Subject: 27-inch LCD television for the living room

We want to add a 27-inch LCD television to our range, with its own table stand that tilts and swivels. Our buyers replace a tube set and put the new one on a shelf or low cabinet against the wall. Some will later hang it on a standard 100 × 100 mm M4 wall plate. We plan 100,000 sets a year.

The LCD module is contracted. It measures 637.55 × 379.8 × 40.5 mm (at most 638.05 × 380.3 × 41.5), weighs 3.9 kg and has four M4 threads in its back, on a 610 × 350 mm rectangle. Its 596.3 × 335.3 mm picture must stay fully visible.

On its stand and facing straight ahead, the set must fit a space 1,000 mm wide, 650 mm high and 350 mm deep at any tilt. One person carries it, so it should weigh no more than 16 kg. The screen should tilt at least 15° back and 3° forward, and swivel at least 25° each way. It must stay where it is left, and move with one hand at no more than 40 N, on the top edge to tilt it and on a side edge to turn it, without the stand lifting. It must also stand on a 10° slope.

We need two SCART sockets, VGA, S-Video, phono, headphones and aerial, and a standard detachable mains lead. Cables should be out of sight but reachable without tools. Power, input, menu, channel and volume must work without the remote. Sound is 5 W from each of two speakers.

The set runs on 100 to 240 V, takes less than 160 W and makes no noise of its own. It must meet IEC 60065 for safety and EN 61000-3-2 for mains harmonics.

Parts and assembly, without the LCD module, should cost no more than €120 a set.

**Design reasoning**

## What the module and the shelf fix

The module sets the core: a steel frame round a 638 × 380 mm block, with a moulded bezel in front. The shelf sets the outside. The hard load case is a hand on the top edge, because the set is tall, light and stands on a shallow foot. I use the brief's 40 N there for the strength of the stand.

## Speakers beside the picture

Each speaker box is 86 mm wide over its screw ears. Below the picture it would have to go under the frame, which ends 118 mm above the table. With a 3 mm cabinet wall that leaves 29 mm, and the stand's legs rise to 30 mm. The set would have to go up, and would tip more easily. Beside the picture the cabinet becomes 898 mm wide, and 1,000 mm is allowed.

Each box holds one 52 mm, 5 W driver and two passive radiators. They play through three fields of 43 holes, hidden under a polyester cloth 0.5 mm thick.

## Getting the weight past the circuit boards

The power board and the main board lie side by side behind the module, with 44 mm between them. The wall-plate threads lie at ±50 mm, so they fall over the boards. Posts from the frame would have to pass through both boards. Threads in the plastic rear cover would put a permanent load on ABS.

Instead a 1 mm steel shield bridges the boards and is screwed to the frame. Six M4 standoffs, 10 mm long, are welded into it and end flush with the rear cover's outer face, so the hinge clamps steel to steel. Four of them form the 100 mm square. Four embossed ribs, 4 mm high, take the stand's moment towards the shield's upper wall.

## Holding the screen with one hand

The tilt axis lies behind the set, so the weight pulls the screen forward. With about 12 kg acting some 75 mm ahead of the axis, that is 12 × 9.81 × 0.075 = 9 N m, to be confirmed by weighing.

Friction alone would need some margin, say 11 N m. Pushing the screen back then means beating friction and weight together: (11 + 9) / 0.345 m = 58 N at the top edge. That breaks the 40 N limit.

So a torsion spring of 5 mm wire carries most of the weight. I estimate 8.5 N m at 45° of wind-up. Over the travel the wind-up runs from 50° to 25°, which gives 9.4 to 4.7 N m. The weight's moment also falls as the screen leans back, and I expect at most 2 N m to be left over.

Friction holds that remainder. One ear of the hinge plate is clamped between two bronze washers by disc springs at 2,000 N: 2 × 0.15 × 2,000 N × 9 mm = 5.4 N m. The hand needs about 17 N when the screen is upright, and 21 N if the whole remainder acts against it. The other ear floats on the pin with 1 mm of end play, so errors in the bends do not change the clamping.

A steel stop washer has a tab that runs in an arc slot, from 5° forward to 20° back. A 40 N push against a stop puts 13.8 N m / 20 mm = 690 N on the tab. Its smallest contact is 3 × 3.5 mm, in the yoke, which gives 66 MPa. The yoke's S355MC yields at 355.

## Swivel without rocking

A similar clamped stack, with an arc slot of 30° each way, turns on the column. Here a forward push and the weight add up to about 25 N m of overturning moment. The clamp and the set's weight press with about 2,120 N, so on a 24 mm washer the yoke would tip at 2,120 × 0.012 = 25 N m, with nothing in hand. I use a 50 mm bronze disc. The yoke lies flat on it to 19.5 mm in front of the axis, which holds to 2,120 × 0.0195 = 41 N m.

## A foot that lets the set stand near the wall

Tilted fully back, the cabinet reaches about 100 mm behind the pivot. A round foot 350 mm across, centred on the pivot, would reach 175 mm and keep the set off the wall. Two spread legs reach 231 mm forward. They would end 78 mm back, and there the toes would lift at 23 N, when tilting may take 21 N. So a low round heel goes on to 100 mm, no further than the tilted cabinet. The price is less resistance to a backward push, which is another reason to keep tilt friction low.

The foot is a 3 mm steel plate under an ABS shell, on eleven rubber feet. For the column, a die-cast aluminium part would be stiffer, but the €120 aim decides for a one-piece ABS moulding. Its lean stays open: if the load test shows too much, the column needs thicker walls or aluminium after all.

A child who pulls at the top edge could still tip the set forward. So a 15 mm polyester strap with a buckle comes in the box, with a wall hook and its screw; of these, nothing is in the model yet. It passes through an eye folded from the hinge plate, which is screwed to the steel shield; the eye reaches out through the hinge cover. I size it for 200 N at the top edge, 0.55 m up. The eye is 0.36 m up, so without counting the set's weight the strap takes 200 × 0.55 / 0.36 = 306 N. The plate's 16 × 4 mm bar above the eye bends between screws 100 mm apart: 306 × 100 / 4 / 42.7 mm³ = 179 MPa, and its S235 yields at 235. The 1 mm shield takes the same pull and still has to be calculated.

## Cables, mains and heat

Sockets that face the wall would have their plugs sticking out behind the set. They face sideways instead, into a bay about 115 mm wide under a snap-on cover. Fingers release two of its hooks, and two rigid tabs locate it. The mains inlet faces down.

Below the cabinet loose cables would show. An ABS collar, glued on the column's taper, gathers them in a clip at the back, where they go in by hand through an 11 mm gap. The clip has 50 × 20 = 1,000 mm² of room, for about 400 mm² of leads. It starts 132 mm above the table and the cabinet ends at 89 mm, so the cables come into view only behind the column.

EN 61000-3-2 limits harmonics for televisions above 75 W, so the supply has a power-factor stage. Three hot power parts sit on finned aluminium sinks. Air enters through slots low in the back and leaves by 52 slots at the top, with no fan.

## Seven keys from one moulding

Seven loose caps with springs would mean many small parts to fit. One ABS strip carries all seven keys on thin arms above tactile switches.

## Processes at 100,000 a year

- **Bezel and rear cover:** injection moulded in flame-retardant ABS, with walls of 3 and 3.2 mm, draft and cored screw bosses. The rear cover's tool needs a slide for the key holes.
- **Frame, shield and connector bracket:** galvanised sheet from progressive dies. They need no later plating, but holes must stay clear of bends.
- **Hinge plate and yoke:** 4 mm steel, S235 for the plate and S355MC for the yoke, stamped, folded and zinc plated.
- **Washers and pins:** the bronze washers are blanked and deburred; the pins are cold headed.
- **Bought:** module, speakers, transformers, sockets, switches, disc springs, screws and feet.

## Order of assembly

1. Build the stand: plate, studs, feet, column, shell, cable collar. Build the hinge separately: close the swivel clamp, wind up the spring in a jig, then close the tilt clamp. Screw the hinge to the column and fit the pivot covers.
2. Screw the module into the frame, then add insulator, boards and connector bracket.
3. Glue the cloths into the bezel's front and lay it face down. Fit lenses, receiver board and speakers, then the frame.
4. Fit the shield, then the rear cover with its keys.
5. Screw the hinge to the shield and snap on the hinge and cable covers.

## Check against the brief

- **Module:** met in nominal size. The frame is 640 × 382 mm inside, and the deepest module still clears the bezel by 0.4 mm. Whether folding and moulding tolerances fit into that must be worked out.
- **Picture:** met; the opening is 599.5 × 363.5 mm. At each side it leaves (599.5 − 596.3) / 2 = 1.6 mm, against 0.75 mm of play at the screws. It is 14 mm taller than the picture at top and bottom, so the module must be ordered with a black rim.
- **Space:** met. Width is 898 mm. Height is 549 mm upright and 570 mm at the worst tilt. Depth is 332 mm upright and about 335 mm fully back.
- **Mass:** my own target is 13.4 kg and the pieces add up to an estimated 14.4 kg. Both are under 16 kg; to be weighed.
- **Travel:** met, 20° back, 5° forward and 30° each way.
- **Hand force:** 17 to 21 N at the top edge for tilt and about 18 N at a side edge for swivel, by calculation, under 40 N; to be tested.
- **Staying put, stand not lifting:** to be tested. With the heel at 78 mm I estimate that the toes would lift at 23 to 33 N. The 22 mm more add 14.4 × 9.81 × 0.022 / 0.57 = 5 N, which makes 28 to 38 N, against at most 21 N for tilting. A harder push against the rear stop will lift them. The strap and its eye must be tested for a child's pull.
- **10° slope:** to be tested. With the centre of mass about 260 mm up, it shifts 46 mm, and the nearest line between feet is at worst about 85 mm away.
- **Wall plate:** met, for plates up to 172 mm wide that reach no more than 70 mm above the middle of the threads. The recess is 16 mm deep, so the mount must hold the set at least that far off the wall.
- **Sockets, mains lead, keys:** met, with two SCART, one VGA, one S-Video, three phono, two 3.5 mm jacks, one aerial socket, a C14 inlet and seven keys.
- **Hidden cables:** met from the front. The cabinet hides them down to its lower edge, and below it they hang from a clip 50 mm wide behind a column at least 95 mm wide. The mains lead has no cover at the back, and the slack for tilt and swivel has to be tried out.
- **Sound:** 5 W drivers are fitted; output to be tested.
- **Power:** about 129 W with programme sound and 141 W with a steady full-power tone, both estimates; to be tested. The range of 100 to 240 V isn't shown: current and heat at 100 V are still to be calculated.
- **Noise:** no fan; to be checked by ear on the first sample.
- **IEC 60065 and EN 61000-3-2:** stability not met; the rest to be tested. The mains side is only calculated so far. The stability test, 100 N down on the top, would be failed: on a rear corner of the fully turned cabinet it acts about 0.33 m outside the feet. That is 33 N m, against 14.4 × 9.81 × 0.10 = 14 N m from the weight. The foot must become wider: weight alone would take 33 / (9.81 × 0.10) = 34 kg, and 16 kg is allowed.
- **Cost:** not costed; a priced parts list has to come before release. The ABS column, the one-piece key strip, the ready-galvanised chassis steel and a pivot cover used twice all serve it.

Two more weak spots: a hard forward push may lean the set about 1° on its base, and may load one corner of the yoke to the yield point of S235. So the yoke is made of S355MC, which folds to the same radius and yields at 355 / 235 = 1.5 times the load, for a slightly higher price. Both spots need a load test.

The set must not be released until the foot has been widened, and the heel, the strap, the cable collar and the yoke have been tested.

design.py (build123d, millimetres) builds the pieces and their assembly, and ends with product, the parts list, where each made piece names the folder of its shop programs. Part 1 of 2:

FILE: design.py
"""27-inch LCD television on a tilt-and-swivel stand."""

from functools import cache
from math import asin, cos, degrees, radians, sin, tan

from build123d import *


# The cabinet's pieces lie face down: X to the right from behind, Y up from the screen's middle, Z in from the front.
CENTRE_Z = 323.5  # the screen's middle above the table
WALL, REAR_WALL, THIN = 3, 3.2, 2  # bezel, rear cover and small covers
SHUT_OFF = 3  # draft of walls that have windows

# Bezel
WIDTH, HEIGHT, CORNER, DROP = 898, 460, 10, 4.5  # the cabinet's middle lies DROP under the screen's
BEZEL_D, FACE_W, EDGE_R = 28.5, 690, 2
BEVEL = [(660, 424, 30, 0), (606, 369, 3, 3), (600, 364, 1, 3.8), (599.5, 363.5, 1, 5.1)]  # width, height, corner, depth
WING_BOW = [(338, 6.5), (400, -2), (452, 3.5)]
WING_X, PORT_Y, PORT_W, PORT_H = 397, -214.5, 80, 12.5
PORT_BOW = [(-46, 4.5), (-34, 4), (-24.5, 8.5), (0, 1.8), (24.5, 8), (34, 2.5), (46, 3)]
CLOTH_W, CLOTH_H, CLOTH_R, CLOTH_T, CLOTH_PLAY, PORT_RIM = 97, 453, 6.5, 0.5, 0.2, 1.3  # a grille cloth lies flush in each wing
FIELD_R, SOUND_D, SOUND_PITCH, DUCT_W, DUCT_T = 21, 4.5, 6, 60, 1.8  # three perforated fields behind the cloth
WING_ARC = Edge.make_three_point_arc(*[(x, 0, z) for x, z in WING_BOW])
WING_R, WING_LEAN = WING_ARC.radius, degrees(asin((WING_ARC.arc_center.X - WING_X) / WING_ARC.radius))
IR_AT, IR_D, LAMP_AT, LAMP_D = (-289, -220), 12, (-269, -220), 3.5
BOSS_Z, BOSS_D, PILOT, CLEAR_3, CLEAR_4 = 15, 6.2, 2.3, 3.4, 4.5

# Rear cover
LIP, INSET, SHOULDER_Z, SHOULDER_X, SHOULDER_SLOPE, BOW_Z = 3, 4.5, 82, 335, 5, 24
PAD_A, PAD_B, PAD_Y, PAD_SLOPE = 193, 46, 222.2, 0.6
PAD_RAMP = [(0, 0, 0), (0.7, 0.3, 0.3), (6, 60, 3)]  # down, longer, deeper
HUMP_X, HUMP_TOP, HUMP_Z, HUMP_FLAT, HUMP_BOW, HUMP_R = 325, 196, 118, 225, 320, 8
VENTS, VENT_PITCH, VENT_W, SEAM_X = 52, 7, 3, 185
HUMP_BOTTOM, BAY_Z, BAY_X, BAY_TOP, LINTEL_Z = -127, 56, 300, 178, 90
RECESS_X, RECESS_TOP, RECESS_Z = 86, 70, 102
GRILLE_YS = range(-102, 175, 12)
WELL_D, WELL_FLOOR = 8, 2.5
COVER_SCREWS = [(s * x, y) for s in (-1, 1) for x, y in ((410, 196), (331, -209))] + [(x, -215) for x in (-200, 0, 200)]
BACK_SCREWS = [(-16, 130), (16, 130)]
SPRUE_HOLE = 10  # the sprue is drilled out

# Snap hooks: X of the leg's face, Y, the way the barb points, Z of the catch, and its angle and depth
HOOK_W, HOOK_T, HOOK_PLAY, SQUARE, RAMPED = 18, 1.9, 0.2, (90, 0.8), (40, 0.6)
CABLE_HOOKS = [(x, y, way, z, SQUARE) for x, way, z in ((186.7, -1, LINTEL_Z), (322, 1, SHOULDER_Z - REAR_WALL)) for y in (-48, 120)]  # fingers press the outer two through their windows
HINGE_HOOKS = [(way * 80, y, way, RECESS_Z - REAR_WALL, RAMPED) for way in (-1, 1) for y in (-30, 45)]
TAB_XS, TAB_YS, TAB_T, TAB_L = (308, 316), (-84, 156), 1.3, 5  # rigid tabs locate the cable cover, so that its hooks stay caught

# Keys: their pieces stand upright, with the origin under the middle key
KEY_Z, KEY_XS, KEY_D, KEY_L, KEY_TOP, DISH = 55, (-93, -65, -37, 37, 65, 93), 9, 24, 223, 1.1
KEYS = sorted([(x, KEY_D) for x in KEY_XS] + [(0, KEY_L)])
STRIP_Y, STRIP_L, STRIP_T, RAIL_W, RAIL_YS = 211, 212, 2.5, 7, (-20, 10.5)
ARM_W, ARM_T, KEY_PIN, SWITCH_H, KEY_GAP, KEY_TRAVEL, KEY_SWING = 4, 1.2, 1.5, 5, 0.25, 0.25, 1.74
EAR_XS, EAR_DROP, EAR_W, STRIP_RIB = (-51, 51), 5, 12, 4.5
KEY_SCREWS = [(x, y) for x in (-79, 0, 79) for y in RAIL_YS]
KEY_BOARD_DROP, EAR_FACE = KEY_PIN + KEY_GAP + SWITCH_H, RAIL_YS[1] + RAIL_W / 2

# Panel, frame and shield
PANEL_W, PANEL_H, PANEL_BODY, PANEL_D, PANEL_Z = 637.55, 379.8, 35.9, 40.5, 6.5
PANEL_SCREWS, PANEL_HOLE = [(x, y) for x in (-305, 305) for y in (-175, 175)], 5
SHEET, SHEET_R, CLINCH, FLANGE, FRAME_X, FRAME_Y, CABLE_GAP = 1, 1, 4.2, 14, 320.5, 191.5, 50
FRAME_Z = PANEL_Z + PANEL_D
DECK_Z = FRAME_Z + SHEET
FRAME_SCREWS = [(x, s * (FRAME_Y + 8)) for x in range(-280, 281, 140) for s in (-1, 1)] + [(s * (FRAME_X + 8), y) for s in (-1, 1) for y in (-110, 110)]
FRAME_WINDOWS = [(x, y, 96, 124) for x in (-256, 256) for y in (-70, 70)] + [(-6, -20, 28, 90), (95, 80, 115, 120), (95, -50, 115, 90), (-100, 135, 170, 40)]
SHIELD_XS, SHIELD_YS, SHIELD_Z = (-200, 176), (-120, 166), 92
WELLS = [(*at, BOSS_Z) for at in COVER_SCREWS] + [(*at, SHIELD_Z + SHEET) for at in BACK_SCREWS]
SHIELD_SCREWS = [(x, y) for x in (-186, -10, 150) for y in (SHIELD_YS[0] - 8, SHIELD_YS[1] + 8)]
RIB_XS, RIB_Y, RIB_L, RIB_W, RIB_H, RIB_R = (-65, -35, 35, 65), 57, 196, 8, 4, 3  # they take the stand's moment to the shield's wall
LEAD_NOTCH_X, LEAD_NOTCH_W, LEAD_NOTCH_H, CLIP_X, RUN_Y = 60, 18, 16, 311, -142
VESA = 100  # VESA MIS-D, M4
HINGE_SCREWS = [(x, y) for x in (-VESA / 2, VESA / 2) for y in (-VESA / 2, VESA / 2)] + [(-62, -98), (62, -98)]
STANDOFF_3, STANDOFF_4, WELD_FLANGE = (4.2, 12), (7.1, 10), (13, 1.2)  # hole and length; diameter and thickness
EARTH_AT, LUG_T, WASHER_T = (-10, -100), 0.8, 0.8

# Boards: left, bottom, right, top
PCB, BOARD_Z, FILM = 1.6, FRAME_Z + STANDOFF_3[1], 0.5
POWER_BOARD, MAIN_BOARD, IR_BOARD = (-192, -116, -28, 112), (16, -114, 176, 160), (-316, -229, -222, -209)
POWER_SCREWS = [(x, y) for x in (-186, -34) for y in (-110, 106)] + [(-128, -110), (-140, -45), (-90, 48), (-34, 50)]
MAIN_SCREWS = [(x, y) for x in (22, 165) for y in (-108, 8, 154)] + [(92, -108), (22, 88)]
PLUGS = {"inverter": (-183, 84), "supply": (-36, 76), "switch": (-118, -89), "earth": (-138, -100), "power": (24, 72), "panel": (24, -20),
         "keys": (60, 152), "remote": (42, -107), "right": (62, -107), "left": (78, -107)}
KEY_PLUG, IR_PLUG, PLUG_H = (-60, -12), (-229, -219), 7
KEY_LOOP, SWITCH_LOOP = 64, 25  # slack, so that these leads are plugged while rear cover and shield stand open
IR_SCREWS = [(-308, -219), (-255, -219)]
PARTS_Z = BOARD_Z + PCB
INLET_X, INLET_W, INLET_H, INLET_L, ROCKER_X, ROCKER_Z = -158, 31, 24, 28, -112, 78  # IEC 60320 C14
INLET_Y, INLET_LUGS = SHIELD_YS[0] - 3, [(-19, 12), (19, 12)]
INLET_SCREWS = [(INLET_X + x, INLET_Y + y) for x, y in INLET_LUGS]
GUARD_Y, GUARD_W, GUARD_H, RELIEF = SHIELD_YS[0] + 1.4, 40, 12.3, 2
BARRIER_Y = 36  # mains lies below it
COILS = {"Transformer": ((-148, BARRIER_Y), 0, (32, 22, 25), 30.5), "Standby transformer": ((-62, BARRIER_Y), 0, (26.5, 19, 20), 25.4),
         "PFC choke": ((-45, -26), 90, (26.5, 19, 25), 25.4)}  # place, turn, PQ core, rows of pins
SINKS = {"Switcher chip": ((-170, -8), 180), "PFC transistor": ((-82, -40), 0), "Rectifier": ((-122, 80), 0)}  # the middle of the sink's face, and its turn
SINK_L, SINK_H, SINK_WEB, FINS, FIN_T, FIN_L, SINK_FEET = 60, 26, 5, 5, 1.6, 14, (-22, 22)
TO220_Z, TO220_TABS = 16, {"Switcher chip": 1.3, "PFC transistor": 2.6, "Rectifier": 1.3}
SINK_SCREWS = [(x + cos(radians(turn)) * SINK_WEB / 2, y + dy) for (x, y), turn in SINKS.values() for dy in SINK_FEET]
PFC_CARD, CARD_AT, CARD_ROW, HEADER = (-16, 0, 16, 24), (-110, -44), 4, 2.54  # the power-factor controller's card stands on the power board, soldered by an angled header
CARD_PINS = ("INV", "BIAS", "GATE", "PGND", "MULT", "ZERO", "SENSE")
BRACKET_X, BRACKET_T = 177, 0.8
BRACKET_SCREWS = [(BRACKET_X + 9, y) for y in (-112, 9, 158)]
SOCKETS = {  # places along the edge; body depth, width, height; nose width, height, corner; mouth width, height
    "SCART socket": ((-77, -24), (14, 50, 19), (47, 16, 1), (42.5, 12)),  # EN 50049
    "VGA socket": ((31,), (12, 31, 12.5), (16.3, 8, 2), (14, 5)),  # DE-15
    "S-Video socket": ((57,), (13, 14, 13), (11, 11, 5.5), (9.5, 9.5)),  # 4-pin mini-DIN
    "Phono socket": ((73, 87, 101), (10, 11, 13), (8.3, 8.3, 4.15), (3.2, 3.2)),  # IEC 60603-14
    "Audio jack": ((113.5, 124.5), (14, 9, 10), (6, 6, 3), (3.6, 3.6)),  # 3.5 mm
    "Tuner": ((140,), (60, 14, 26), (9.5, 9.5, 4.75), (8, 8))}  # IEC 61169-2
NOSE_L, NOSE_PLAY = 6, 0.8
JACK_YS, JACK_Z, JACK_D, JACK_PITCH, JACK_L = (-12.5, 12.5), SOCKETS["VGA socket"][1][2] / 2, 2.85, 0.635, 5  # 4-40 UNC, beside the DE-15
VGA_X = BRACKET_X - 5.4
VGA_LOCKS = [(VGA_X, SOCKETS["VGA socket"][0][0] + y) for y in JACK_YS]  # they hold the DE-15 in the board

# Speakers
BOX_Y, BOX_W, BOX_H, BOX_D, BOX_T, BOX_R = -57, 66, 330, 27, 2.5, 8
DRIVER_YS, DRIVER_D, DRIVER_HOLE = (-124, 0, 124), 52, 46
LEAD_Y, LEAD_HOLE, CORE_D, CORE_X = -62, 5, 1.3, 0.8
BOX_EARS = [(x, y) for x in (-38.5, 38.5) for y in (-140, 0, 140)]

# Hinge
AXIS_Y, AXIS_Z, TILT, SWIVEL = -120, 122, (-5, 20), 30
PLATE_T, PLATE_R, PLATE_X, PLATE_TOP, LUG_R, LUG_BELOW, LUG_BEHIND = 4, 4, 73, 62, 15, 27, 17
BRACE_Y, BRACE_SLOPE = 44, 22  # the left ear takes friction and stops, so it runs on as a brace past the first screw
TONGUE_Y, TONGUE_W, TONGUE_BEHIND = 42, 20, 7  # from the tilt axis
EYE_Y, EYE_W, EYE_L, EYE_SLOT = 38, 26, 28, (18, 5)  # for the strap to the wall
YOKE_X, YOKE_H, TAB_Y, TAB_W, TAB_HOLE_Z = 35, 40, 27.5, 48, 14
WASHER_D, FRICTION_T, STOP_T, STOP_W, STOP_R, STOP_L, STOP_BEND = 24, 1, 3, 10, 20, 9.5, 6
SLOT_RS, KEYWAY = (15.3, 22.4), (4.2, STOP_W + 0.2)
PIN_D, PIN_PITCH, PIN_HOLE, THREAD_L, HEAD_AF, HEAD_H = 10, 1.5, 10.2, 19, 16, 6
SHANK_D, SHANK_HOLE, END_PLAY = 12.5, 12.7, 1  # the tilt pin's shoulder clamps the left ear; the right ear floats on its shank
SHANK_L = 2 * YOKE_X + FRICTION_T + END_PLAY
SPACER_D, SPACER_WALL, SPACER_L = 20, 3.5, 2 * (YOKE_X - PLATE_T) - END_PLAY
GRIP, NUT_WASHER = STOP_T + 2 * (PLATE_T + FRICTION_T), (20, 10.5, 2)
DISC_D, DISC_T, DISC_H = 23, 1.25, 1.49
WIRE, COIL_R, COIL_PITCH, WIND_UP = 5, 13, 5.6, 45
LEAN, LEG_HOLE, SPRING_LEGS = 22, 7.2, {-1: 35.5, 1: 47}  # both legs lean forward: the left one down, the right one up
COIL_ANGLE = 6 * 360 + 2 * LEAN
COIL_X = COIL_PITCH * COIL_ANGLE / 720
SWIVEL_L, SWIVEL_W = 86, 50
SWIVEL_SCREWS = [(x, y) for x in (-22, 22) for y in (-17.5, 17.5)]
BARREL_R, SKIRT_Y, SKIRT_STEP = 19.2, TAB_Y + THIN, (-14, -18)
HOOD_X, HOOD_TOP, HOOD_BOTTOM, HOOD_Z = 84, 68, AXIS_Y - 32, AXIS_Z + 20

# Stand: its pieces stand upright, with the origin on the swivel's axis
FOOT_D, FOOT_H, BASE_T, BASE_WALL = 16, 5, 3, 2.5  # the feet keep the screws' heads off the table
LEG_APEX, LEG_ANGLE, LEG_L, LEG_TIP, LEG_TAPER, TIP_R, LEG_R = 66.5, 47, 393, 58, 4.1, 25, 10
CROWN_W, LEG_CREASE = 120, (149, 22, 21)  # a leg's top: along it, its height, and its crown over CROWN_W
CREASE_W, CREASE_D, CREASE_END = 2, 0.7, 7  # the crease is a fine V, which fades out down each side
LEG_ARCH = [LEG_CREASE, (270, 19.5, 21), (LEG_L + 2, 14, 21)]  # arched from the crease down to the tip
LEG_ROOT = [(-20, 14, 2), (50, 14, 2), LEG_CREASE]  # from the crease it sinks to the hub and the heel
HUB_R, HUB_H, HUB_LOW, HUB_CREASE = 73, 22, 6, -22
HEEL_R = 134
HEEL_PAD_R, HEEL_PAD_Y, HEEL_PAD_H = 80, 20, 9  # a low round heel behind the legs
COLUMN_L, COLUMN_W, COLUMN_DRAFT, COLUMN_DECK, COLUMN_FOOT, COLUMN_FLANGE = 104, 68, 2, 3.2, 4, 13
DECK_RIBS = (-28.5, -15.5, 15.5, 28.5)
COLLAR_Z, COLLAR_H, COLLAR_T, CLIP_ROOM, CLIP_GAP = 124, 16, 2.5, (-25, 33, 25, 53), 11  # gathers the cables behind the column
COLUMN_STUDS = [(x, y) for x in (-38, 38) for y in (-35.5, 35.5)]
BASE_Z = FOOT_H + BASE_T
YOKE_Z = CENTRE_Z + AXIS_Y - YOKE_H
COLUMN_H = YOKE_Z - FRICTION_T - PLATE_T - BASE_Z
CUT, KEEP = Mode.SUBTRACT, Mode.INTERSECT


def on_legs(*places):
    """Points on both legs, given along a leg and across it, outward."""
    c, s = cos(radians(LEG_ANGLE)), sin(radians(LEG_ANGLE))
    return [(side * (u * c + v * s), LEG_APEX - u * s + v * c) for side in (1, -1) for u, v in places]


BASE_SCREWS = on_legs((350, 0), (270, 20), (270, -20), (110, 38), (160, -28)) + [(0, -54)]
BASE_SLOTS = [(150, 200, 34), (270, 325, 22)]  # from, to and width along each leg
FEET = on_legs((372, 15), (372, -15), (235, 0), (80, 30)) + [(-30, 83), (30, 83), (0, 88)]


def slab(w, h, r, z0, z1, draft=1, at=(0, 0)):
    """A block that is w x h at z0 and narrows toward z1."""
    with BuildPart() as block:
        with BuildSketch(Plane((*at, z0), (1, 0, 0), (0, 0, z1 - z0))):
            if 2 * r > min(w, h) - 0.01:
                Circle(w / 2) if w == h else SlotOverall(w, h)
            else:
                RectangleRounded(w, h, r) if r else Rectangle(w, h)
        extrude(amount=abs(z1 - z0), taper=draft)
    return block.part


def peg(d, z0, z1, draft=0.6, at=(0, 0)):
    return slab(d, d, d / 2, z0, z1, draft, at)


def span(x0, y0, x1, y1, r, z0, z1, draft=1):
    return slab(x1 - x0, y1 - y0, r, z0, z1, draft, ((x0 + x1) / 2, (y0 + y1) / 2))


def pocket(x0, y0, x1, y1, r, floor):
    """A hollow that has its size at its floor and opens toward the back."""
    grow = HUMP_Z * tan(radians(SHUT_OFF))
    return span(x0 - grow, y0 - grow, x1 + grow, y1 + grow, r + grow, floor + HUMP_Z, floor, SHUT_OFF)


def boss(z0, z1):
    """A boss for a 2.9 tapping screw, with a rib to each side."""
    with BuildPart() as part:
        add(peg(BOSS_D + 0.3, z0, z1))
        add(slab(BOSS_D + 7, 1.8, 0, z0, z1 + (z0 - z1) / 4, 0.5))
        add(peg(PILOT, z1, z0), mode=CUT)
    return part.part


def turned(*profile):
    """A round piece from (radius, z) points."""
    with BuildPart() as part:
        with BuildSketch(Plane.XZ):
            Polygon(*profile, align=None)
        revolve(axis=Axis.Z)
    return part.part


def folded(plane, line, t, r, length):
    """Sheet t thick along a middle line, with inside radius r at its corners."""
    with BuildPart() as part:
        with BuildSketch(plane):
            with BuildLine():
                FilletPolyline(line, radius=r + t / 2)
            trace(line_width=t)
        extrude(amount=length / 2, both=True)
    return part.part


# ---------------------------------------------------------------- cabinet
def port(wall):
    """The sound port at a wing's foot, or the pod behind it, which is open at the top."""
    with BuildPart() as part:
        with BuildSketch(Plane.XZ.offset(-PORT_Y)):
            with BuildLine():
                bow = [(WING_X + x, z + wall) for x, z in PORT_BOW]
                for k in (0, 2, 4):
                    ThreePointArc(bow[k:k + 3])
                Polyline(bow[0], (bow[0][0], -5), (bow[-1][0], -5), bow[-1])
            make_face()
        extrude(amount=PORT_H, both=True)
        add(slab(PORT_W + 2 * wall, PORT_H + wall, 0, -3, 15, SHUT_OFF, (WING_X, PORT_Y - wall / 2)), mode=KEEP)
        mirror(about=Plane.YZ)
    return part.part


@cache
def bezel_body(wall):
    """The bezel as a solid, or with a wall the room inside it."""
    with BuildPart() as wing:
        with BuildSketch(Plane.XZ):
            with BuildLine():
                bow = [(x, z + wall) for x, z in WING_BOW]
                ThreePointArc(bow)
                Polyline(bow[0], (bow[0][0], 40), (bow[-1][0], 40), bow[-1])
            make_face()
        extrude(amount=HEIGHT, both=True)
        add(slab(WIDTH - 2 * wall, HEIGHT - 2 * wall, CORNER - wall, BEZEL_D, -5, at=(0, -DROP)), mode=KEEP)
        if not wall:
            fillet(wing.faces().sort_by(Axis.Z)[0].edges().sort_by(Axis.X)[1:], EDGE_R)
    with BuildPart() as body:
        add(slab(FACE_W + 1 - 2 * wall, HEIGHT - 2 * wall, 4.5 - wall, BEZEL_D, wall, at=(0, -DROP)))
        if not wall:
            fillet(body.faces().sort_by(Axis.Z)[0].edges(), EDGE_R)
        add([wing.part, wing.part.mirror(Plane.YZ)])
        add(port(wall), mode=CUT)
        if wall:
            for w, h, r, z in ((*BEVEL[0][:3], wall), (BEVEL[1][0] + 6, BEVEL[1][1] + 6, 6, BEVEL[-1][3])):
                with BuildSketch(Plane.XY.offset(z)):
                    RectangleRounded(w, h, r)
            loft(ruled=True, mode=CUT)  # the wall follows the bevel
    return body.part


def duct(x):
    """Walls round the three cones, up to their baffle, that lead the sound to the fields; the lowest also opens into the port."""
    top, r = BOX_Y + DRIVER_YS[0] + DUCT_W / 2, DUCT_W / 2
    with BuildPart() as wall:
        add(span(x - r - DUCT_T, -HEIGHT, x + r + DUCT_T, top + DUCT_T, r - 2 + DUCT_T, 0, BOSS_Z, 0.6))
        add(span(x - r - 0.3, -HEIGHT - 5, x + r + 0.3, top + 0.3, r - 1.7, BOSS_Z, 0, 0.6), mode=CUT)
        with Locations(*[(x, BOX_Y + y) for y in DRIVER_YS[1:]]):
            add(peg(DUCT_W + 2 * DUCT_T, 0, BOSS_Z))
            add(peg(DUCT_W + 0.6, BOSS_Z, 0), mode=CUT)
    return wall.part


def cloth_place(side):
    """The middle of a wing's face, square to its bow."""
    return Pos(side * WING_ARC.arc_center.X, 0, WING_ARC.arc_center.Z) * Rot(0, side * WING_LEAN, 0) * Pos(0, 0, -WING_R)

def cloth_outline(grow=0):
    with BuildSketch() as outline:
        with Locations((0, -DROP)):
            RectangleRounded(CLOTH_W + 2 * grow, CLOTH_H + 2 * grow, CLOTH_R + grow)
        with Locations((0, PORT_Y)):
            RectangleRounded(PORT_W + 2 * (PORT_RIM - grow), PORT_H + 2 * (PORT_RIM - grow), 1 - grow, mode=CUT)
    return outline.sketch


def make_grille_cloth(grow=0):
    """The cloth, or grown by its play the recess that covers its edges."""
    with BuildPart() as cloth:
        with BuildSketch(Plane.XZ):
            with Locations((0, WING_R)):
                Circle(WING_R + grow)
                Circle(WING_R - CLOTH_T, mode=CUT)
        extrude(amount=HEIGHT, both=True)
        extrude(cloth_outline(grow), BEZEL_D, both=True, mode=KEEP)
    return cloth.part

@cache
def make_bezel():
    speaker_screws = [(s * WING_X + x, BOX_Y + y) for s in (-1, 1) for x, y in BOX_EARS]
    grid = [Vector(i + j / 2, j * sin(radians(60))) * SOUND_PITCH for i in range(-4, 5) for j in range(-4, 5)]
    with BuildPart() as room:
        add(bezel_body(WALL))
        with Locations(*[p for p in FRAME_SCREWS if abs(p[0]) < FRAME_X], *COVER_SCREWS, *IR_SCREWS):
            add(boss(0, BOSS_Z), mode=CUT)
        with Locations(*[p for p in FRAME_SCREWS if abs(p[0]) > FRAME_X], *speaker_screws):
            add(boss(0, BOSS_Z), rotation=(0, 0, 90), mode=CUT)
        add([duct(-WING_X), duct(WING_X)], mode=CUT)
    with BuildPart() as bezel:
        add(bezel_body(0))
        add(room.part, mode=CUT)
        for w, h, r, z in BEVEL:
            with BuildSketch(Plane.XY.offset(z)):
                RectangleRounded(w, h, r)
        loft(ruled=True, mode=CUT)
        add([peg(d + 0.3, 0, WALL, 0, at) for d, at in ((IR_D, IR_AT), (LAMP_D, LAMP_AT))], mode=CUT)
        add([cloth_place(s) * make_grille_cloth(CLOTH_PLAY) for s in (-1, 1)], mode=CUT)
        with BuildSketch():
            with Locations(*[(s * WING_X, BOX_Y + y) for s in (-1, 1) for y in DRIVER_YS]):
                with Locations(*[p for p in grid if p.length < FIELD_R]):
                    Circle(SOUND_D / 2)
        extrude(amount=BOSS_Z, both=True, mode=CUT)
    return bezel.part


def make_ir_lens():
    r = IR_D / 2
    return turned((0, 0), (r, 0), (r, WALL), (r + 1, WALL), (r + 0.8, BOSS_Z), (r - 1.1, BOSS_Z), (r - 1.5, 1.8), (0, 1.8))


def make_light_lens():
    r = LAMP_D / 2
    return turned((0, 0), (r, 0), (r, WALL), (r + 2.5, WALL), (r + 2.3, BOSS_Z), (r + 0.9, BOSS_Z), (r + 0.7, WALL + 1.5), (0, WALL + 1.5))


@cache
def hump(wall):
    """The bowed housing over the boards and the cable bay."""
    flare = (HUMP_Z - BAY_Z + 5) * tan(radians(SHUT_OFF)) - wall
    with BuildPart() as part:
        with BuildSketch(Plane.XZ):
            with BuildLine():
                r, z = HUMP_BOW - wall, HUMP_Z - wall
                Line((0, z), (HUMP_FLAT, z))
                bow = JernArc((HUMP_FLAT, z), (1, 0), r, -25)
                Polyline(bow @ 1, ((bow @ 1).X, 0), (0, 0))
                mirror(about=Plane.YZ)
            make_face()
        extrude(amount=HEIGHT, both=True)
        add(span(-HUMP_X - flare, HUMP_BOTTOM - flare, HUMP_X + flare, HUMP_TOP + flare, 0, BAY_Z - 5, HUMP_Z + 5, SHUT_OFF), mode=KEEP)
        fillet([e for e in part.edges() if e.center().Y > HUMP_TOP - 10 and e.bounding_box().min.Z > BAY_Z], HUMP_R - wall)
    return part.part


def beside_seam(gap):
    """What lies on the hump's side of the cable cover's seam."""
    return span(-WIDTH, -HEIGHT, SEAM_X + HUMP_Z * tan(radians(SHUT_OFF)) + gap, HEIGHT, 0, 0, 2 * HUMP_Z, SHUT_OFF)


def key_pad(wall):
    """The raised half oval round the keys."""
    top = Plane((0, PAD_Y - wall, BEZEL_D), (1, 0, 0), (0, 1, tan(radians(PAD_SLOPE))))
    with BuildPart() as part:
        for down, a, b in PAD_RAMP:
            with BuildSketch(top.offset(-down)):
                Ellipse(PAD_A + a - wall, PAD_B + b - wall)
        loft(ruled=True)
        split(bisect_by=Plane.XY.offset(BEZEL_D - LIP * bool(wall)))
    return part.part


def wells(wall):
    """The screw wells, which reach down to the bezel's bosses and to the shield."""
    r, z = WELL_D / 2 + wall, WELL_FLOOR - wall
    return [Pos(*at) * turned((0, z), (r, z), (r + 1.5, z + 80), (0, z + 80)) for at in WELLS]


@cache
def rear_body(wall):
    """The rear cover as a solid, or with a wall the room inside it."""
    rim = BEZEL_D - LIP * bool(wall)
    half = HEIGHT / 2 - INSET - wall + (BEZEL_D - rim) * tan(radians(SHOULDER_SLOPE))
    with BuildPart() as boards:
        add(hump(wall))
        add(beside_seam(-wall), mode=KEEP)
        add(pocket(-RECESS_X - wall, -HEIGHT, RECESS_X + wall, RECESS_TOP + wall, 6 + wall, RECESS_Z - wall), mode=CUT)
    with BuildPart() as body:
        with BuildSketch(Plane.XZ):
            with Locations((-SHOULDER_X, BOW_Z), (SHOULDER_X, BOW_Z)):
                Ellipse(WIDTH / 2 - INSET - SHOULDER_X - wall, SHOULDER_Z - BOW_Z - wall)
            with Locations((0, BOW_Z)):
                Rectangle(2 * SHOULDER_X, 2 * (SHOULDER_Z - BOW_Z - wall))
        extrude(amount=HEIGHT, both=True)
        add(slab(WIDTH + 20, 2 * half, 0, rim - 2, SHOULDER_Z + 5, SHOULDER_SLOPE, (0, -DROP)), mode=KEEP)
        fillet([e for e in body.edges() if abs(e.center().Y) > 200 and e.center().Z > BEZEL_D + 5], 4.5 - wall)
        split(bisect_by=Plane.XY.offset(rim))
        add(key_pad(wall))
        if not wall:
            add(slab(WIDTH - 2 * WALL - 0.6, HEIGHT - 2 * WALL - 0.6, CORNER - WALL - 0.3, BEZEL_D, BEZEL_D - LIP, 0, (0, -DROP)))  # the lip that lies in the bezel
        for x0, top in ((-BAY_X, HUMP_BOTTOM + 20), (SEAM_X - 20, BAY_TOP)):  # bays for plugs and cables
            add(pocket(x0 - wall, -HEIGHT, BAY_X + wall, top + wall, 8 + wall, BAY_Z - wall), mode=CUT)
        add(boards.part)
        if not wall:
            add(Part() + wells(WELL_FLOOR) & span(-WIDTH, -HEIGHT, WIDTH, HEIGHT, 0, 0, BEZEL_D, 0))
        add(wells(WELL_FLOOR if wall else 0), mode=CUT)
        if wall:
            windows = [span(SEAM_X - 10, MAIN_BOARD[1] + 6, SEAM_X + 10, MAIN_BOARD[3] - 6, 0, BAY_Z - 4, LINTEL_Z),
                       span(INLET_X - 22, HUMP_BOTTOM - 10, ROCKER_X + 16, HUMP_BOTTOM + 10, 0, BAY_Z - 4, LINTEL_Z)]
            add(Part() + windows & hump(0) & beside_seam(0))
    return body.part


def key_holes():
    """Dished holes for the seven keys."""
    with BuildPart() as part:
        for x, length in KEYS:
            for grow, z0, z1, draft in ((1, 0, -6, 0), (2 + 2 * DISH, 0.5, -DISH, 45)):
                add(slab(length + grow, KEY_D + grow, (KEY_D + grow) / 2, z0, z1, draft, (x, 0)))
    return Pos(0, PAD_Y - 0.3, KEY_Z) * Rot(-90, 0, 0) * part.part


def grille(x0, x1):
    return [span(x0, y - 1.8, x1, y + 1.8, 1.8, HUMP_Z + 1, HUMP_Z - 22, 0.6) for y in GRILLE_YS]


@cache
def make_rear_cover():
    vent_xs = [(k - (VENTS - 1) / 2) * VENT_PITCH for k in range(VENTS)]
    with BuildPart() as cover:
        add(rear_body(0))
        add(rear_body(REAR_WALL), mode=CUT)
        with Locations(*[(x, STRIP_Y - EAR_DROP) for x in EAR_XS]):
            add(boss(SHOULDER_Z - REAR_WALL, KEY_Z + EAR_FACE))
        holes = [slab(VENT_W, 24, 0, HUMP_Z + 1, HUMP_Z - 28, 0.6, (x, HUMP_TOP)) for x in vent_xs]
        holes += [slab(6, 20, 0, HUMP_Z + 1, HUMP_Z - 22, 0.6, (x, HUMP_BOTTOM)) for x in (*range(102, 175, 12), *range(-222, -100, 12))]
        holes += grille(-310, -200) + grille(-172, -135) + grille(135, 172)
        holes += [peg(CLEAR_3, z, z + WELL_FLOOR, 0, (x, y)) for x, y, z in WELLS]
        holes += pierce(RECESS_Z - REAR_WALL, RECESS_Z, (STANDOFF_4[0] + 0.9, HINGE_SCREWS), (SPRUE_HOLE, [(0, 0)]))
        holes += [slab(4, HOOK_W + 2, 0, z, z + REAR_WALL + 1, 0, (x + way * (HOOK_PLAY - 2), y)) for x, y, way, z, _ in CABLE_HOOKS[2:] + HINGE_HOOKS]
        holes += [span(TAB_XS[0] - 1, y - TAB_T / 2 - 0.3, TAB_XS[1] + 0.15, y + TAB_T / 2 + 0.3, 0, SHOULDER_Z, SHOULDER_Z - REAR_WALL, 0.6) for y in TAB_YS]
        add([*holes, key_holes()], mode=CUT)
    return cover.part


def hook(angle, barb, window):
    """A snap hook, or the window over its barb."""
    tip, lean, ramp = HOOK_PLAY + barb, 45 * tan(radians(0.6)), tan(radians(90 - angle))
    catch = -0.3 - barb * ramp
    leg = [(0.1 - HOOK_T, -4), (-0.3, -4), (tip, -1.4), (tip, catch), (0, catch + tip * ramp), (-lean, 45), (-lean - HOOK_T, 45)]
    with BuildPart() as part:
        with BuildSketch(Plane.XZ):
            Polygon([leg[3], (6, catch), (9, 45), leg[5], leg[4]] if window else leg, align=None)
        extrude(amount=HOOK_W, both=True)
        add(slab(30, HOOK_W + 0.5 + 2 * window, 0, 45, -5, 0.6), mode=KEEP)
    return part.part


def hooks(places, window=False):
    return [Pos(x, y, z) * Rot(0, 0, 90 - 90 * way) * hook(*catch, window) for x, y, way, z, catch in places]


def locating_rib(y):
    """A rib in the cable cover; its tab tapers, so that the cover can swing open."""
    (a, b), tip = TAB_XS, SHOULDER_Z - TAB_L
    with BuildPart() as rib:
        with BuildSketch(Plane.XZ.offset(-y)):
            Polygon((a - 5, HUMP_Z), (a, SHOULDER_Z), (a + 1, tip), (b - 2, tip), (b, SHOULDER_Z), (HUMP_X + 5, SHOULDER_Z), (HUMP_X + 5, HUMP_Z), align=None)
        extrude(amount=TAB_T, both=True)
        add(slab(WIDTH, TAB_T + 0.6, 0, HUMP_Z, tip, 0.55, (0, y)), mode=KEEP)
    return rib.part


@cache
def make_cable_cover():
    with BuildPart() as cover:
        add(hump(0))
        add([hump(THIN), beside_seam(0.3)], mode=CUT)
        split(bisect_by=Plane.XY.offset(SHOULDER_Z))
        add(Part() + hooks(CABLE_HOOKS) + [locating_rib(y) for y in TAB_YS] & hump(0))
        add(hooks(CABLE_HOOKS, True) + grille(200, 310), mode=CUT)
    return cover.part


@cache
def hood(wall):
    """The hinge cover as a solid, or with a wall the room inside it."""
    flat, high = HUMP_Z - wall, HOOD_Z - wall
    with BuildPart() as body:
        with BuildSketch(Plane.YZ) as side:
            Polygon((HOOD_TOP + 5, 90), (HOOD_TOP + 5, flat), (AXIS_Y + 70 - wall / 3, flat), (AXIS_Y + 34 - wall / 3, high), (HOOD_BOTTOM + 1 + wall, high), (HOOD_BOTTOM + wall, 90), align=None)
            fillet(side.vertices().filter_by_position(Axis.Y, flat, high).filter_by_position(Axis.X, HOOD_BOTTOM, 0), 12 - wall)
        extrude(amount=HOOD_X + 5, both=True)
        add(span(wall - HOOD_X, HOOD_BOTTOM - 20, HOOD_X - wall, HOOD_TOP - wall, 5 - wall, RECESS_Z, HOOD_Z + 1), mode=KEEP)
    return body.part


def hood_notch():
    return span(-YOKE_X - 2, HOOD_BOTTOM - 20, YOKE_X + 2, AXIS_Y + 10, 2, HOOD_Z + 1, RECESS_Z)


@cache
def make_hinge_cover():
    with BuildPart() as cover:
        add(hood(0))
        add(hood(THIN), mode=CUT)
        add(Part() + hooks(HINGE_HOOKS) & span(-WIDTH, -HEIGHT, WIDTH, HEIGHT, 0, 0, HUMP_Z, 0))
        add([hood_notch(), slab(EYE_W + 4, PLATE_T + 4, 2, HUMP_Z + 1, HUMP_Z - 5, 0, (0, EYE_Y)), *hooks(HINGE_HOOKS, True)], mode=CUT)
    return cover.part


# ---------------------------------------------------------------- keys
def key_cap(x, length, wall):
    with BuildPart() as cap:
        add(slab(length + 0.2 - 2 * wall, KEY_D + 0.2 - 2 * wall, KEY_D / 2 + 0.1 - wall, 0, KEY_TOP - STRIP_Y - wall, 1, (x, 0)))
        fillet(cap.faces().sort_by(Axis.Z)[-1].edges(), 2 - wall)
    return cap.part


@cache
def make_button_strip():
    front, back, ribs = RAIL_YS[0] - RAIL_W / 2, EAR_FACE, [x + s * EAR_W / 2 for x in EAR_XS for s in (-1, 1)]
    with BuildPart() as strip:
        with BuildSketch():
            with Locations((0, (front + back) / 2)):
                RectangleRounded(STRIP_L, back - front, 3)
                RectangleRounded(STRIP_L - 10, back - front - 2 * RAIL_W, 2, mode=CUT)
                with Locations(*[(x, 0) for x in ribs]):
                    Rectangle(STRIP_T, back - front)
        extrude(amount=STRIP_T)
        add([span(x - STRIP_T / 2, front, x + STRIP_T / 2, back, 0, 0, -STRIP_RIB, 0.5) for x in ribs])
        add(span(KEY_XS[0], back - STRIP_T, KEY_XS[-1], back, 0, 0, -STRIP_RIB, 0.5))
        for x, length in KEYS:
            add([span(x - ARM_W / 2, RAIL_YS[0], x + ARM_W / 2, 0, 0, 0, ARM_T, 0), key_cap(x, length, 0)])
            add(key_cap(x, length, ARM_T), mode=CUT)
            add(peg(2.6, KEY_TOP - STRIP_Y - ARM_T, -KEY_PIN, at=(x, 0)))
        add([peg(BOSS_D, 0, -KEY_BOARD_DROP, at=at) for at in KEY_SCREWS])
        add([peg(PILOT, -KEY_BOARD_DROP, STRIP_T, at=at) for at in KEY_SCREWS], mode=CUT)
        for x in EAR_XS:
            add(span(x - EAR_W / 2, back - STRIP_T, x + EAR_W / 2, back, 0, 0, -EAR_DROP - 4, 0.5))
            with BuildSketch(Plane.XZ):
                with Locations((x, -EAR_DROP)):
                    Circle(CLEAR_3 / 2)
                    Trapezoid(CLEAR_3 + 0.2, 5, 88.9, align=(Align.CENTER, Align.MAX))
            extrude(amount=-back, mode=CUT)
    return strip.part


def board(outline, screws):
    with BuildPart() as pcb:
        add(span(*outline, 2, 0, PCB, 0))
        with Locations(*screws):
            Hole(1.6)
    return pcb.part


def make_key_board():
    with BuildPart() as pcb:
        add(board((-STRIP_L / 2, RAIL_YS[0] - 4.5, STRIP_L / 2, RAIL_YS[1] + 4.5), KEY_SCREWS))
        add([slab(EAR_W + 4, 16, 1.5, 0, PCB, 0, (x, EAR_FACE + 1.5)) for x in EAR_XS], mode=CUT)
    return pcb.part


def make_ir_board():
    return board(IR_BOARD, IR_SCREWS)


def make_power_board():
    return board(POWER_BOARD, POWER_SCREWS + INLET_SCREWS + SINK_SCREWS)


def make_pfc_card():
    return span(*PFC_CARD, 1, 0, PCB, 0)


def sink_section():
    """A web with fins on one side, as (across, high) corners."""
    pitch, tip = (SINK_H - FIN_T) / (FINS - 1), SINK_WEB + FIN_L
    comb = [p for k in range(FINS) for p in ((SINK_WEB, k * pitch), (tip, k * pitch), (tip, k * pitch + FIN_T), (SINK_WEB, k * pitch + FIN_T))]
    return [(0, 0), *comb[1:-1], (0, SINK_H)]


@cache
def make_heat_sink():
    """Its fins stand upright in the set."""
    with BuildPart() as sink:
        with BuildSketch(Plane.XZ):
            Polygon(sink_section(), align=None)
        extrude(amount=SINK_L / 2, both=True)
        add(pierce(0, 7, (3, [(SINK_WEB / 2, y) for y in SINK_FEET])) + pierce(7, 9, (2.5, [(SINK_WEB / 2, y) for y in SINK_FEET])), mode=CUT)  # M3
        add(Pos(0, 0, TO220_Z) * Rot(0, 90, 0) * peg(3, 0, SINK_WEB, 0), mode=CUT)  # M3
    return sink.part


def make_main_board():
    return board(MAIN_BOARD, MAIN_SCREWS + VGA_LOCKS)


# ---------------------------------------------------------------- chassis
def hat(plane, a, b, top, foot, length):
    """A channel from a to b whose walls end in outward flanges."""
    return folded(plane, [(a - FLANGE, foot), (a, foot), (a, top), (b, top), (b, foot), (b + FLANGE, foot)], SHEET, SHEET_R, length)


def pierce(z0, z1, *groups):
    """Round holes through z0 to z1, as (diameter, places)."""
    return [peg(d, z0, z1, 0, at) for d, places in groups for at in places]


@cache
def make_frame():
    top, foot, root = FRAME_Z + SHEET / 2, BOSS_Z + SHEET / 2, GUARD_Y + SHEET / 2 + SHEET_R + RELIEF
    with BuildPart() as frame:
        add([hat(Plane.XZ, -FRAME_X, FRAME_X, top, foot, 2 * FRAME_Y - 9), hat(Plane.YZ, -FRAME_Y, FRAME_Y, top, foot, 2 * FRAME_X - 9)])
        holes = [slab(40, CABLE_GAP, 2, 0, DECK_Z, 0, (s * (FRAME_X + 15), 0)) for s in (-1, 1)]
        holes += [slab(w, h, 5, 0, DECK_Z, 0, (x, y)) for x, y, w, h in FRAME_WINDOWS]
        holes += pierce(0, DECK_Z, (CLEAR_3, FRAME_SCREWS), (PANEL_HOLE, PANEL_SCREWS), (STANDOFF_3[0], POWER_SCREWS + MAIN_SCREWS), (CLINCH, SHIELD_SCREWS + BRACKET_SCREWS), (4, [EARTH_AT]))
        holes += [span(INLET_X - GUARD_W / 2 - RELIEF, GUARD_Y - GUARD_H - RELIEF, INLET_X + GUARD_W / 2 + RELIEF, root, 0.8, 0, DECK_Z, 0)]
        add(holes, mode=CUT)
        add(folded(Plane.YZ.offset(INLET_X), [(root, top), (GUARD_Y, top), (GUARD_Y, DECK_Z + GUARD_H)], SHEET, SHEET_R, GUARD_W))
    return frame.part

@cache
def shield_box():
    (left, right), (low, high), top, foot = SHIELD_XS, SHIELD_YS, SHIELD_Z + SHEET / 2, DECK_Z + SHEET / 2
    with BuildPart() as shield:
        add(hat(Plane.YZ.offset((left + 4.5 + right) / 2), low, high, top, foot, right - left - 4.5))
        add(folded(Plane.XZ.offset(-(low + high) / 2), [(left, foot), (left, top), (0, top)], SHEET, SHEET_R, high - low - 9))
        holes = [slab(40, CABLE_GAP, 2, 0, HUMP_Z, 0, (left - 15, (low + high) / 2))]
        holes += [slab(LEAD_NOTCH_W, 30, 0, 0, DECK_Z + LEAD_NOTCH_H, 0, (LEAD_NOTCH_X, y)) for y in (low - 10, high + 10)]
        holes += [slab(INLET_W + 1, 30, 0, 0, PARTS_Z + INLET_H + 0.5, 0, (INLET_X, low - 10)), slab(19.2, 6, 0, ROCKER_Z - 6.45, ROCKER_Z + 6.45, 0, (ROCKER_X, low))]
        holes += [slab(36, 6, 3, SHIELD_Z, HUMP_Z, 0, (x, y)) for x in (-165, -120, 105, 148) for y in range(-100, 150, 13)]
        holes += [slab(5, 6, 0, DECK_Z + 16, SHIELD_Z - 8, 0, (x, y)) for y, start in ((low, -85), (high, -175)) for x in range(start, 166, 15)]
        holes += pierce(0, HUMP_Z, (CLEAR_3, SHIELD_SCREWS), (STANDOFF_4[0], HINGE_SCREWS), (CLINCH, BACK_SCREWS))
        add(holes, mode=CUT)
    return shield.part


@cache
def make_shield():
    with BuildPart() as shield:
        add(shield_box())
        for z, mode in ((SHIELD_Z + SHEET, Mode.ADD), (SHIELD_Z, CUT)):
            add([slab(RIB_W + 2 * RIB_H, RIB_L + 2 * RIB_H, RIB_R + RIB_H, z, z + RIB_H, 45, (x, RIB_Y)) for x in RIB_XS], mode=mode)
    return shield.part

def nose(name, size):
    """The outline of a socket's nose or mouth, on the socket's face."""
    return Pos(0, 0, SOCKETS[name][1][2] / 2) * Rot(0, 90, 0) * Rot(0, 0, 90) * slab(*size, -NOSE_L, NOSE_L + 1, 0)


def jack_places(x, y, z):
    """The two jack screws of a VGA socket that stands there."""
    return [Pos(x, y + side, z + JACK_Z) * Rot(0, 90, 0) for side in JACK_YS]


@cache
def make_bracket():
    x, foot = BRACKET_X + BRACKET_T / 2, DECK_Z + BRACKET_T / 2
    with BuildPart() as bracket:
        add(folded(Plane.XZ.offset(-sum(SHIELD_YS) / 2), [(x, SHIELD_Z), (x, foot), (x + FLANGE, foot)], BRACKET_T, SHEET_R, SHIELD_YS[1] - SHIELD_YS[0]))
        add([Pos(BRACKET_X, y, PARTS_Z) * nose(name, (w + NOSE_PLAY, h + NOSE_PLAY, r + NOSE_PLAY / 2)) for name, (ys, _, (w, h, r), _) in SOCKETS.items() for y in ys], mode=CUT)
        add(pierce(0, DECK_Z + BRACKET_T, (CLEAR_3, BRACKET_SCREWS)), mode=CUT)
        add([place * peg(CLEAR_3, 0, BRACKET_T, 0) for place in jack_places(BRACKET_X, *SOCKETS["VGA socket"][0], PARTS_Z)], mode=CUT)
    return bracket.part


def make_insulator():
    x0, y0, x1, y1 = POWER_BOARD
    with BuildPart() as film:
        add(span(x0 - 2, y0 - 1, x1 + 2, y1 + 2, 2, 0, FILM, 0))
        add(pierce(0, FILM, (5, POWER_SCREWS)), mode=CUT)
    return film.part


# ---------------------------------------------------------------- speakers
@cache
def make_baffle():
    with BuildPart() as baffle:
        with BuildSketch():
            RectangleRounded(BOX_W, BOX_H, BOX_R)
            with Locations(*{(0, y) for _, y in BOX_EARS}):
                SlotOverall(2 * BOX_EARS[-1][0] + 9, 9)
        extrude(amount=BOX_T)
        rim = BOX_T + 0.2
        add(slab(BOX_W - 2 * rim, BOX_H - 2 * rim, BOX_R - rim, BOX_T, BOX_T + 2))
        add(slab(BOX_W - 2 * rim - 3, BOX_H - 2 * rim - 3, BOX_R - rim - 1.5, BOX_T + 2, BOX_T), mode=CUT)
        add(pierce(0, BOX_T, (CLEAR_3, BOX_EARS), (DRIVER_HOLE, [(0, y) for y in DRIVER_YS])), mode=CUT)
    return baffle.part


def tub_body(wall):
    with BuildPart() as body:
        add(slab(BOX_W - 2 * wall, BOX_H - 2 * wall, BOX_R - wall, 0, BOX_D - wall, 1.5))
        fillet(body.faces().sort_by(Axis.Z)[-1].edges(), 4 - wall)
    return body.part


@cache
def make_tub():
    with BuildPart() as tub:
        add(tub_body(0))
        add([tub_body(BOX_T), peg(LEAD_HOLE, BOX_D - BOX_T, BOX_D, 0, (0, LEAD_Y))], mode=CUT)
    return tub.part


# ---------------------------------------------------------------- hinge
def stop_slot(first, last):
    """The room that a stop washer's tab sweeps between two angles."""
    with BuildSketch() as slot:
        Circle(SLOT_RS[1])
        Circle(SLOT_RS[0], mode=CUT)
        Polygon([Vector(r, side * STOP_W / 2).rotate(Axis.Z, a) for r, side, a in ((10, -1, first), (30, -1, first), (30, 1, last), (10, 1, last))], align=None, mode=KEEP)
    return slot.sketch


def leg_y(z):
    """How far behind the tilt axis a leg of the spring lies, z above or below that axis."""
    return COIL_R / cos(radians(LEAN)) - z * tan(radians(LEAN))


def leg_place(side):
    """Where a leg leaves the coil, with Z along the leg."""
    return Rot(side * LEAN, 0, 0) * Pos(side * COIL_X, COIL_R) * Rot(90 - 90 * side, 0, 0)


def leg_tip(side):
    return (leg_place(side) * Pos(0, 0, SPRING_LEGS[side])).position


def make_balance_spring():
    with BuildPart() as spring:
        for r, mode in ((COIL_R + WIRE / 2 + 0.05, Mode.ADD), (COIL_R - WIRE / 2 - 0.05, CUT)):  # six coils
            Cylinder(r, 2 * COIL_X + WIRE + 0.1, rotation=(0, 90, 0), mode=mode)
        add([leg_place(side) * peg(WIRE, 0, length, 0) for side, length in SPRING_LEGS.items()])
    return spring.part


@cache
def make_hinge_plate():
    ear, middle, axis = YOKE_X + FRICTION_T + PLATE_T / 2, PLATE_T / 2, AXIS_Z - RECESS_Z
    root, notch = (v + middle + PLATE_R + 2 for v in (ear, TONGUE_Y))
    with BuildPart() as plate:
        with BuildSketch() as face:
            with Locations((0, AXIS_Y - LUG_BELOW)):
                Rectangle(2 * PLATE_X, PLATE_TOP - AXIS_Y + LUG_BELOW, align=(Align.CENTER, Align.MIN))
                fillet(face.vertices(), 6)
                RectangleRounded(2 * root, 2 * (LUG_BELOW + notch), 2, mode=CUT)
            RectangleRounded(76, 92, 10, mode=CUT)
            with Locations(*HINGE_SCREWS):
                Circle(CLEAR_4 / 2, mode=CUT)
        extrude(amount=PLATE_T)
        for s, above in ((1, BRACE_Y), (-1, LUG_R)):
            add(folded(Plane.XZ.offset(-AXIS_Y + (LUG_BELOW - above) / 2), [(s * root, middle), (s * ear, middle), (s * ear, axis + LUG_BEHIND)], PLATE_T, PLATE_R, LUG_BELOW + above))
        chamfer(plate.edges().filter_by(Axis.X).group_by(Axis.Z)[-1].sort_by(Axis.Y)[-1], BRACE_SLOPE)
        fillet(plate.edges().filter_by(Axis.X).group_by(Axis.Z)[-1], 6)
        with BuildSketch(Plane((ear, AXIS_Y, axis), (0, -1, 0), (1, 0, 0))):
            Circle(PIN_HOLE / 2)
            add(stop_slot(-TILT[1], -TILT[0]))
        with BuildSketch(Plane((-ear, AXIS_Y, axis), (0, -1, 0), (1, 0, 0))):
            Circle(SHANK_HOLE / 2)
        extrude(amount=PLATE_T, both=True, mode=CUT)
        tongue = Plane((-COIL_X, AXIS_Y, 0), (0, 1, 0), (1, 0, 0))  # takes the spring's upper leg
        add(folded(tongue, [(notch, middle), (TONGUE_Y, middle), (TONGUE_Y, axis + TONGUE_BEHIND)], PLATE_T, PLATE_R, TONGUE_W))
        fillet(plate.edges().filter_by(Axis.Y).filter_by_position(Axis.Z, axis + TONGUE_BEHIND - 0.1, axis + TONGUE_BEHIND + 0.1), 6)
        with BuildSketch(Plane.XZ.offset(-AXIS_Y - TONGUE_Y)):
            with Locations((-COIL_X, axis + leg_y(TONGUE_Y))):
                Circle(LEG_HOLE / 2)
        extrude(amount=middle, both=True, mode=CUT)
        add(folded(Plane.YZ, [(46, middle), (EYE_Y, middle), (EYE_Y, EYE_L)], PLATE_T, PLATE_R, EYE_W))  # the strap's eye, from the window's upper edge
        fillet(plate.edges().filter_by(Axis.Y).filter_by_position(Axis.Z, EYE_L - 0.1, EYE_L + 0.1), 5)
        with BuildSketch(Plane.XZ.offset(-EYE_Y)):
            with Locations((0, EYE_L - 7)):
                SlotOverall(*EYE_SLOT)
        extrude(amount=middle, both=True, mode=CUT)
    return plate.part


@cache
def make_yoke():
    ear, tab, middle = YOKE_X - PLATE_T / 2, TAB_Y - PLATE_T / 2, PLATE_T / 2
    with BuildPart() as yoke:
        add(folded(Plane.XZ, [(-ear, YOKE_H + LUG_R), (-ear, middle), (ear, middle), (ear, YOKE_H + LUG_R)], PLATE_T, PLATE_R, 2 * LUG_R))
        fillet(yoke.edges().filter_by(Axis.X).group_by(Axis.Z)[-1], LUG_R - 1)
        add(folded(Plane.YZ, [(-tab, TAB_HOLE_Z + 6), (-tab, middle), (tab, middle), (tab, TAB_HOLE_Z + 6)], PLATE_T, PLATE_R, TAB_W))
        with BuildSketch(Plane.YZ):
            with Locations((0, YOKE_H)):
                Circle(PIN_HOLE / 2)
            with Locations((0, YOKE_H - STOP_R)):
                Rectangle(*KEYWAY, rotation=90)
        extrude(amount=-YOKE_X, mode=CUT)
        with BuildSketch(Plane.YZ):
            with Locations((0, YOKE_H)):
                Circle(SHANK_HOLE / 2)
        extrude(amount=YOKE_X, mode=CUT)
        with BuildSketch(Plane.XZ):
            with Locations((0, TAB_HOLE_Z)):
                Circle(2)  # M4
        extrude(amount=TAB_Y, both=True, mode=CUT)
        with BuildSketch():
            Circle(PIN_HOLE / 2)
            add(stop_slot(-SWIVEL, SWIVEL))
            with Locations((-COIL_X, leg_y(YOKE_H - middle))):
                Circle(LEG_HOLE / 2)  # takes the spring's lower leg
        extrude(amount=PLATE_T, mode=CUT)
    return yoke.part


@cache
def make_swivel_plate():
    with BuildPart() as plate:
        with BuildSketch():
            SlotOverall(SWIVEL_L, SWIVEL_W)
            Circle(PIN_HOLE / 2, mode=CUT)
            with Locations((STOP_R, 0)):
                Rectangle(*KEYWAY, mode=CUT)
            with Locations(*SWIVEL_SCREWS):
                Circle(2, mode=CUT)  # M4
        extrude(amount=PLATE_T)
    return plate.part


def ring(d, bore, t):
    return turned((bore / 2, 0), (d / 2, 0), (d / 2, t), (bore / 2, t))


def make_friction_washer():
    return ring(WASHER_D, PIN_HOLE, FRICTION_T)


def make_swivel_disc():
    """Wide enough that the set's weight and a push do not rock the yoke."""
    with BuildPart() as disc:
        add(ring(SWIVEL_W, PIN_HOLE, FRICTION_T))
        add(slab(*KEYWAY, 0, 0, FRICTION_T, 0, (STOP_R, 0)), mode=CUT)
    return disc.part


def make_spacer():
    return ring(SPACER_D, SPACER_D - 2 * SPACER_WALL, SPACER_L)


@cache
def make_stop_washer():
    with BuildPart() as washer:
        add(ring(WASHER_D, PIN_HOLE, STOP_T))
        add(folded(Plane.XZ, [(PIN_HOLE, STOP_T / 2), (STOP_R, STOP_T / 2), (STOP_R, -STOP_L)], STOP_T, STOP_BEND, STOP_W))
    return washer.part


def hexagon(af, z0, z1):
    with BuildPart() as part:
        with BuildSketch(Plane.XY.offset(z0)):
            RegularPolygon(af / 2, 6, major_radius=False)
        extrude(amount=z1 - z0)
    return part.part


def pivot_pin(shank):
    r, tip = PIN_D / 2, -shank - GRIP - THREAD_L
    with BuildPart() as pin:
        add(turned((0, tip), (r - 1, tip), (r, tip + 1), (r, 0), (0, 0)))
        if shank:
            add(peg(SHANK_D, 0, -shank, 0))
        add(hexagon(HEAD_AF, 0, HEAD_H))
    return pin.part


def make_tilt_pin():
    return pivot_pin(SHANK_L)


def make_swivel_pin():
    return pivot_pin(0)


def barrel(wall):
    """Half of the pivot cover, or with a wall the room inside it. Y is up from the tilt axis, Z points away from it."""
    r, skirt, foot = BARREL_R - wall, SKIRT_Y - wall, -YOKE_H - 0.5 - wall
    with BuildPart() as body:
        with BuildSketch(Plane.YZ):
            with BuildLine():
                RadiusArc((0, r), (r, 0), r + 0.3)
                Polyline((0, r), (SKIRT_STEP[0] - wall / 2, r - 1.2), (SKIRT_STEP[1] - wall / 2, skirt), (foot + 0.3, skirt), (foot, 0), (r, 0))
            make_face()
        extrude(amount=YOKE_X, both=True)
        add(slab(2 * (YOKE_X - wall), 4 * YOKE_H, 0, 0, SKIRT_Y + 1), mode=KEEP)
    return body.part


def ear_room():
    """What the yoke's ears take of the pivot cover's ends."""
    with BuildPart() as room:
        with BuildSketch(Plane.YZ):
            with Locations((-YOKE_H / 2 - 5, 0)):
                SlotOverall(YOKE_H + 10 + 2 * LUG_R + 0.8, 2 * LUG_R + 0.4)
        extrude(amount=YOKE_X, both=True)
    return room.part
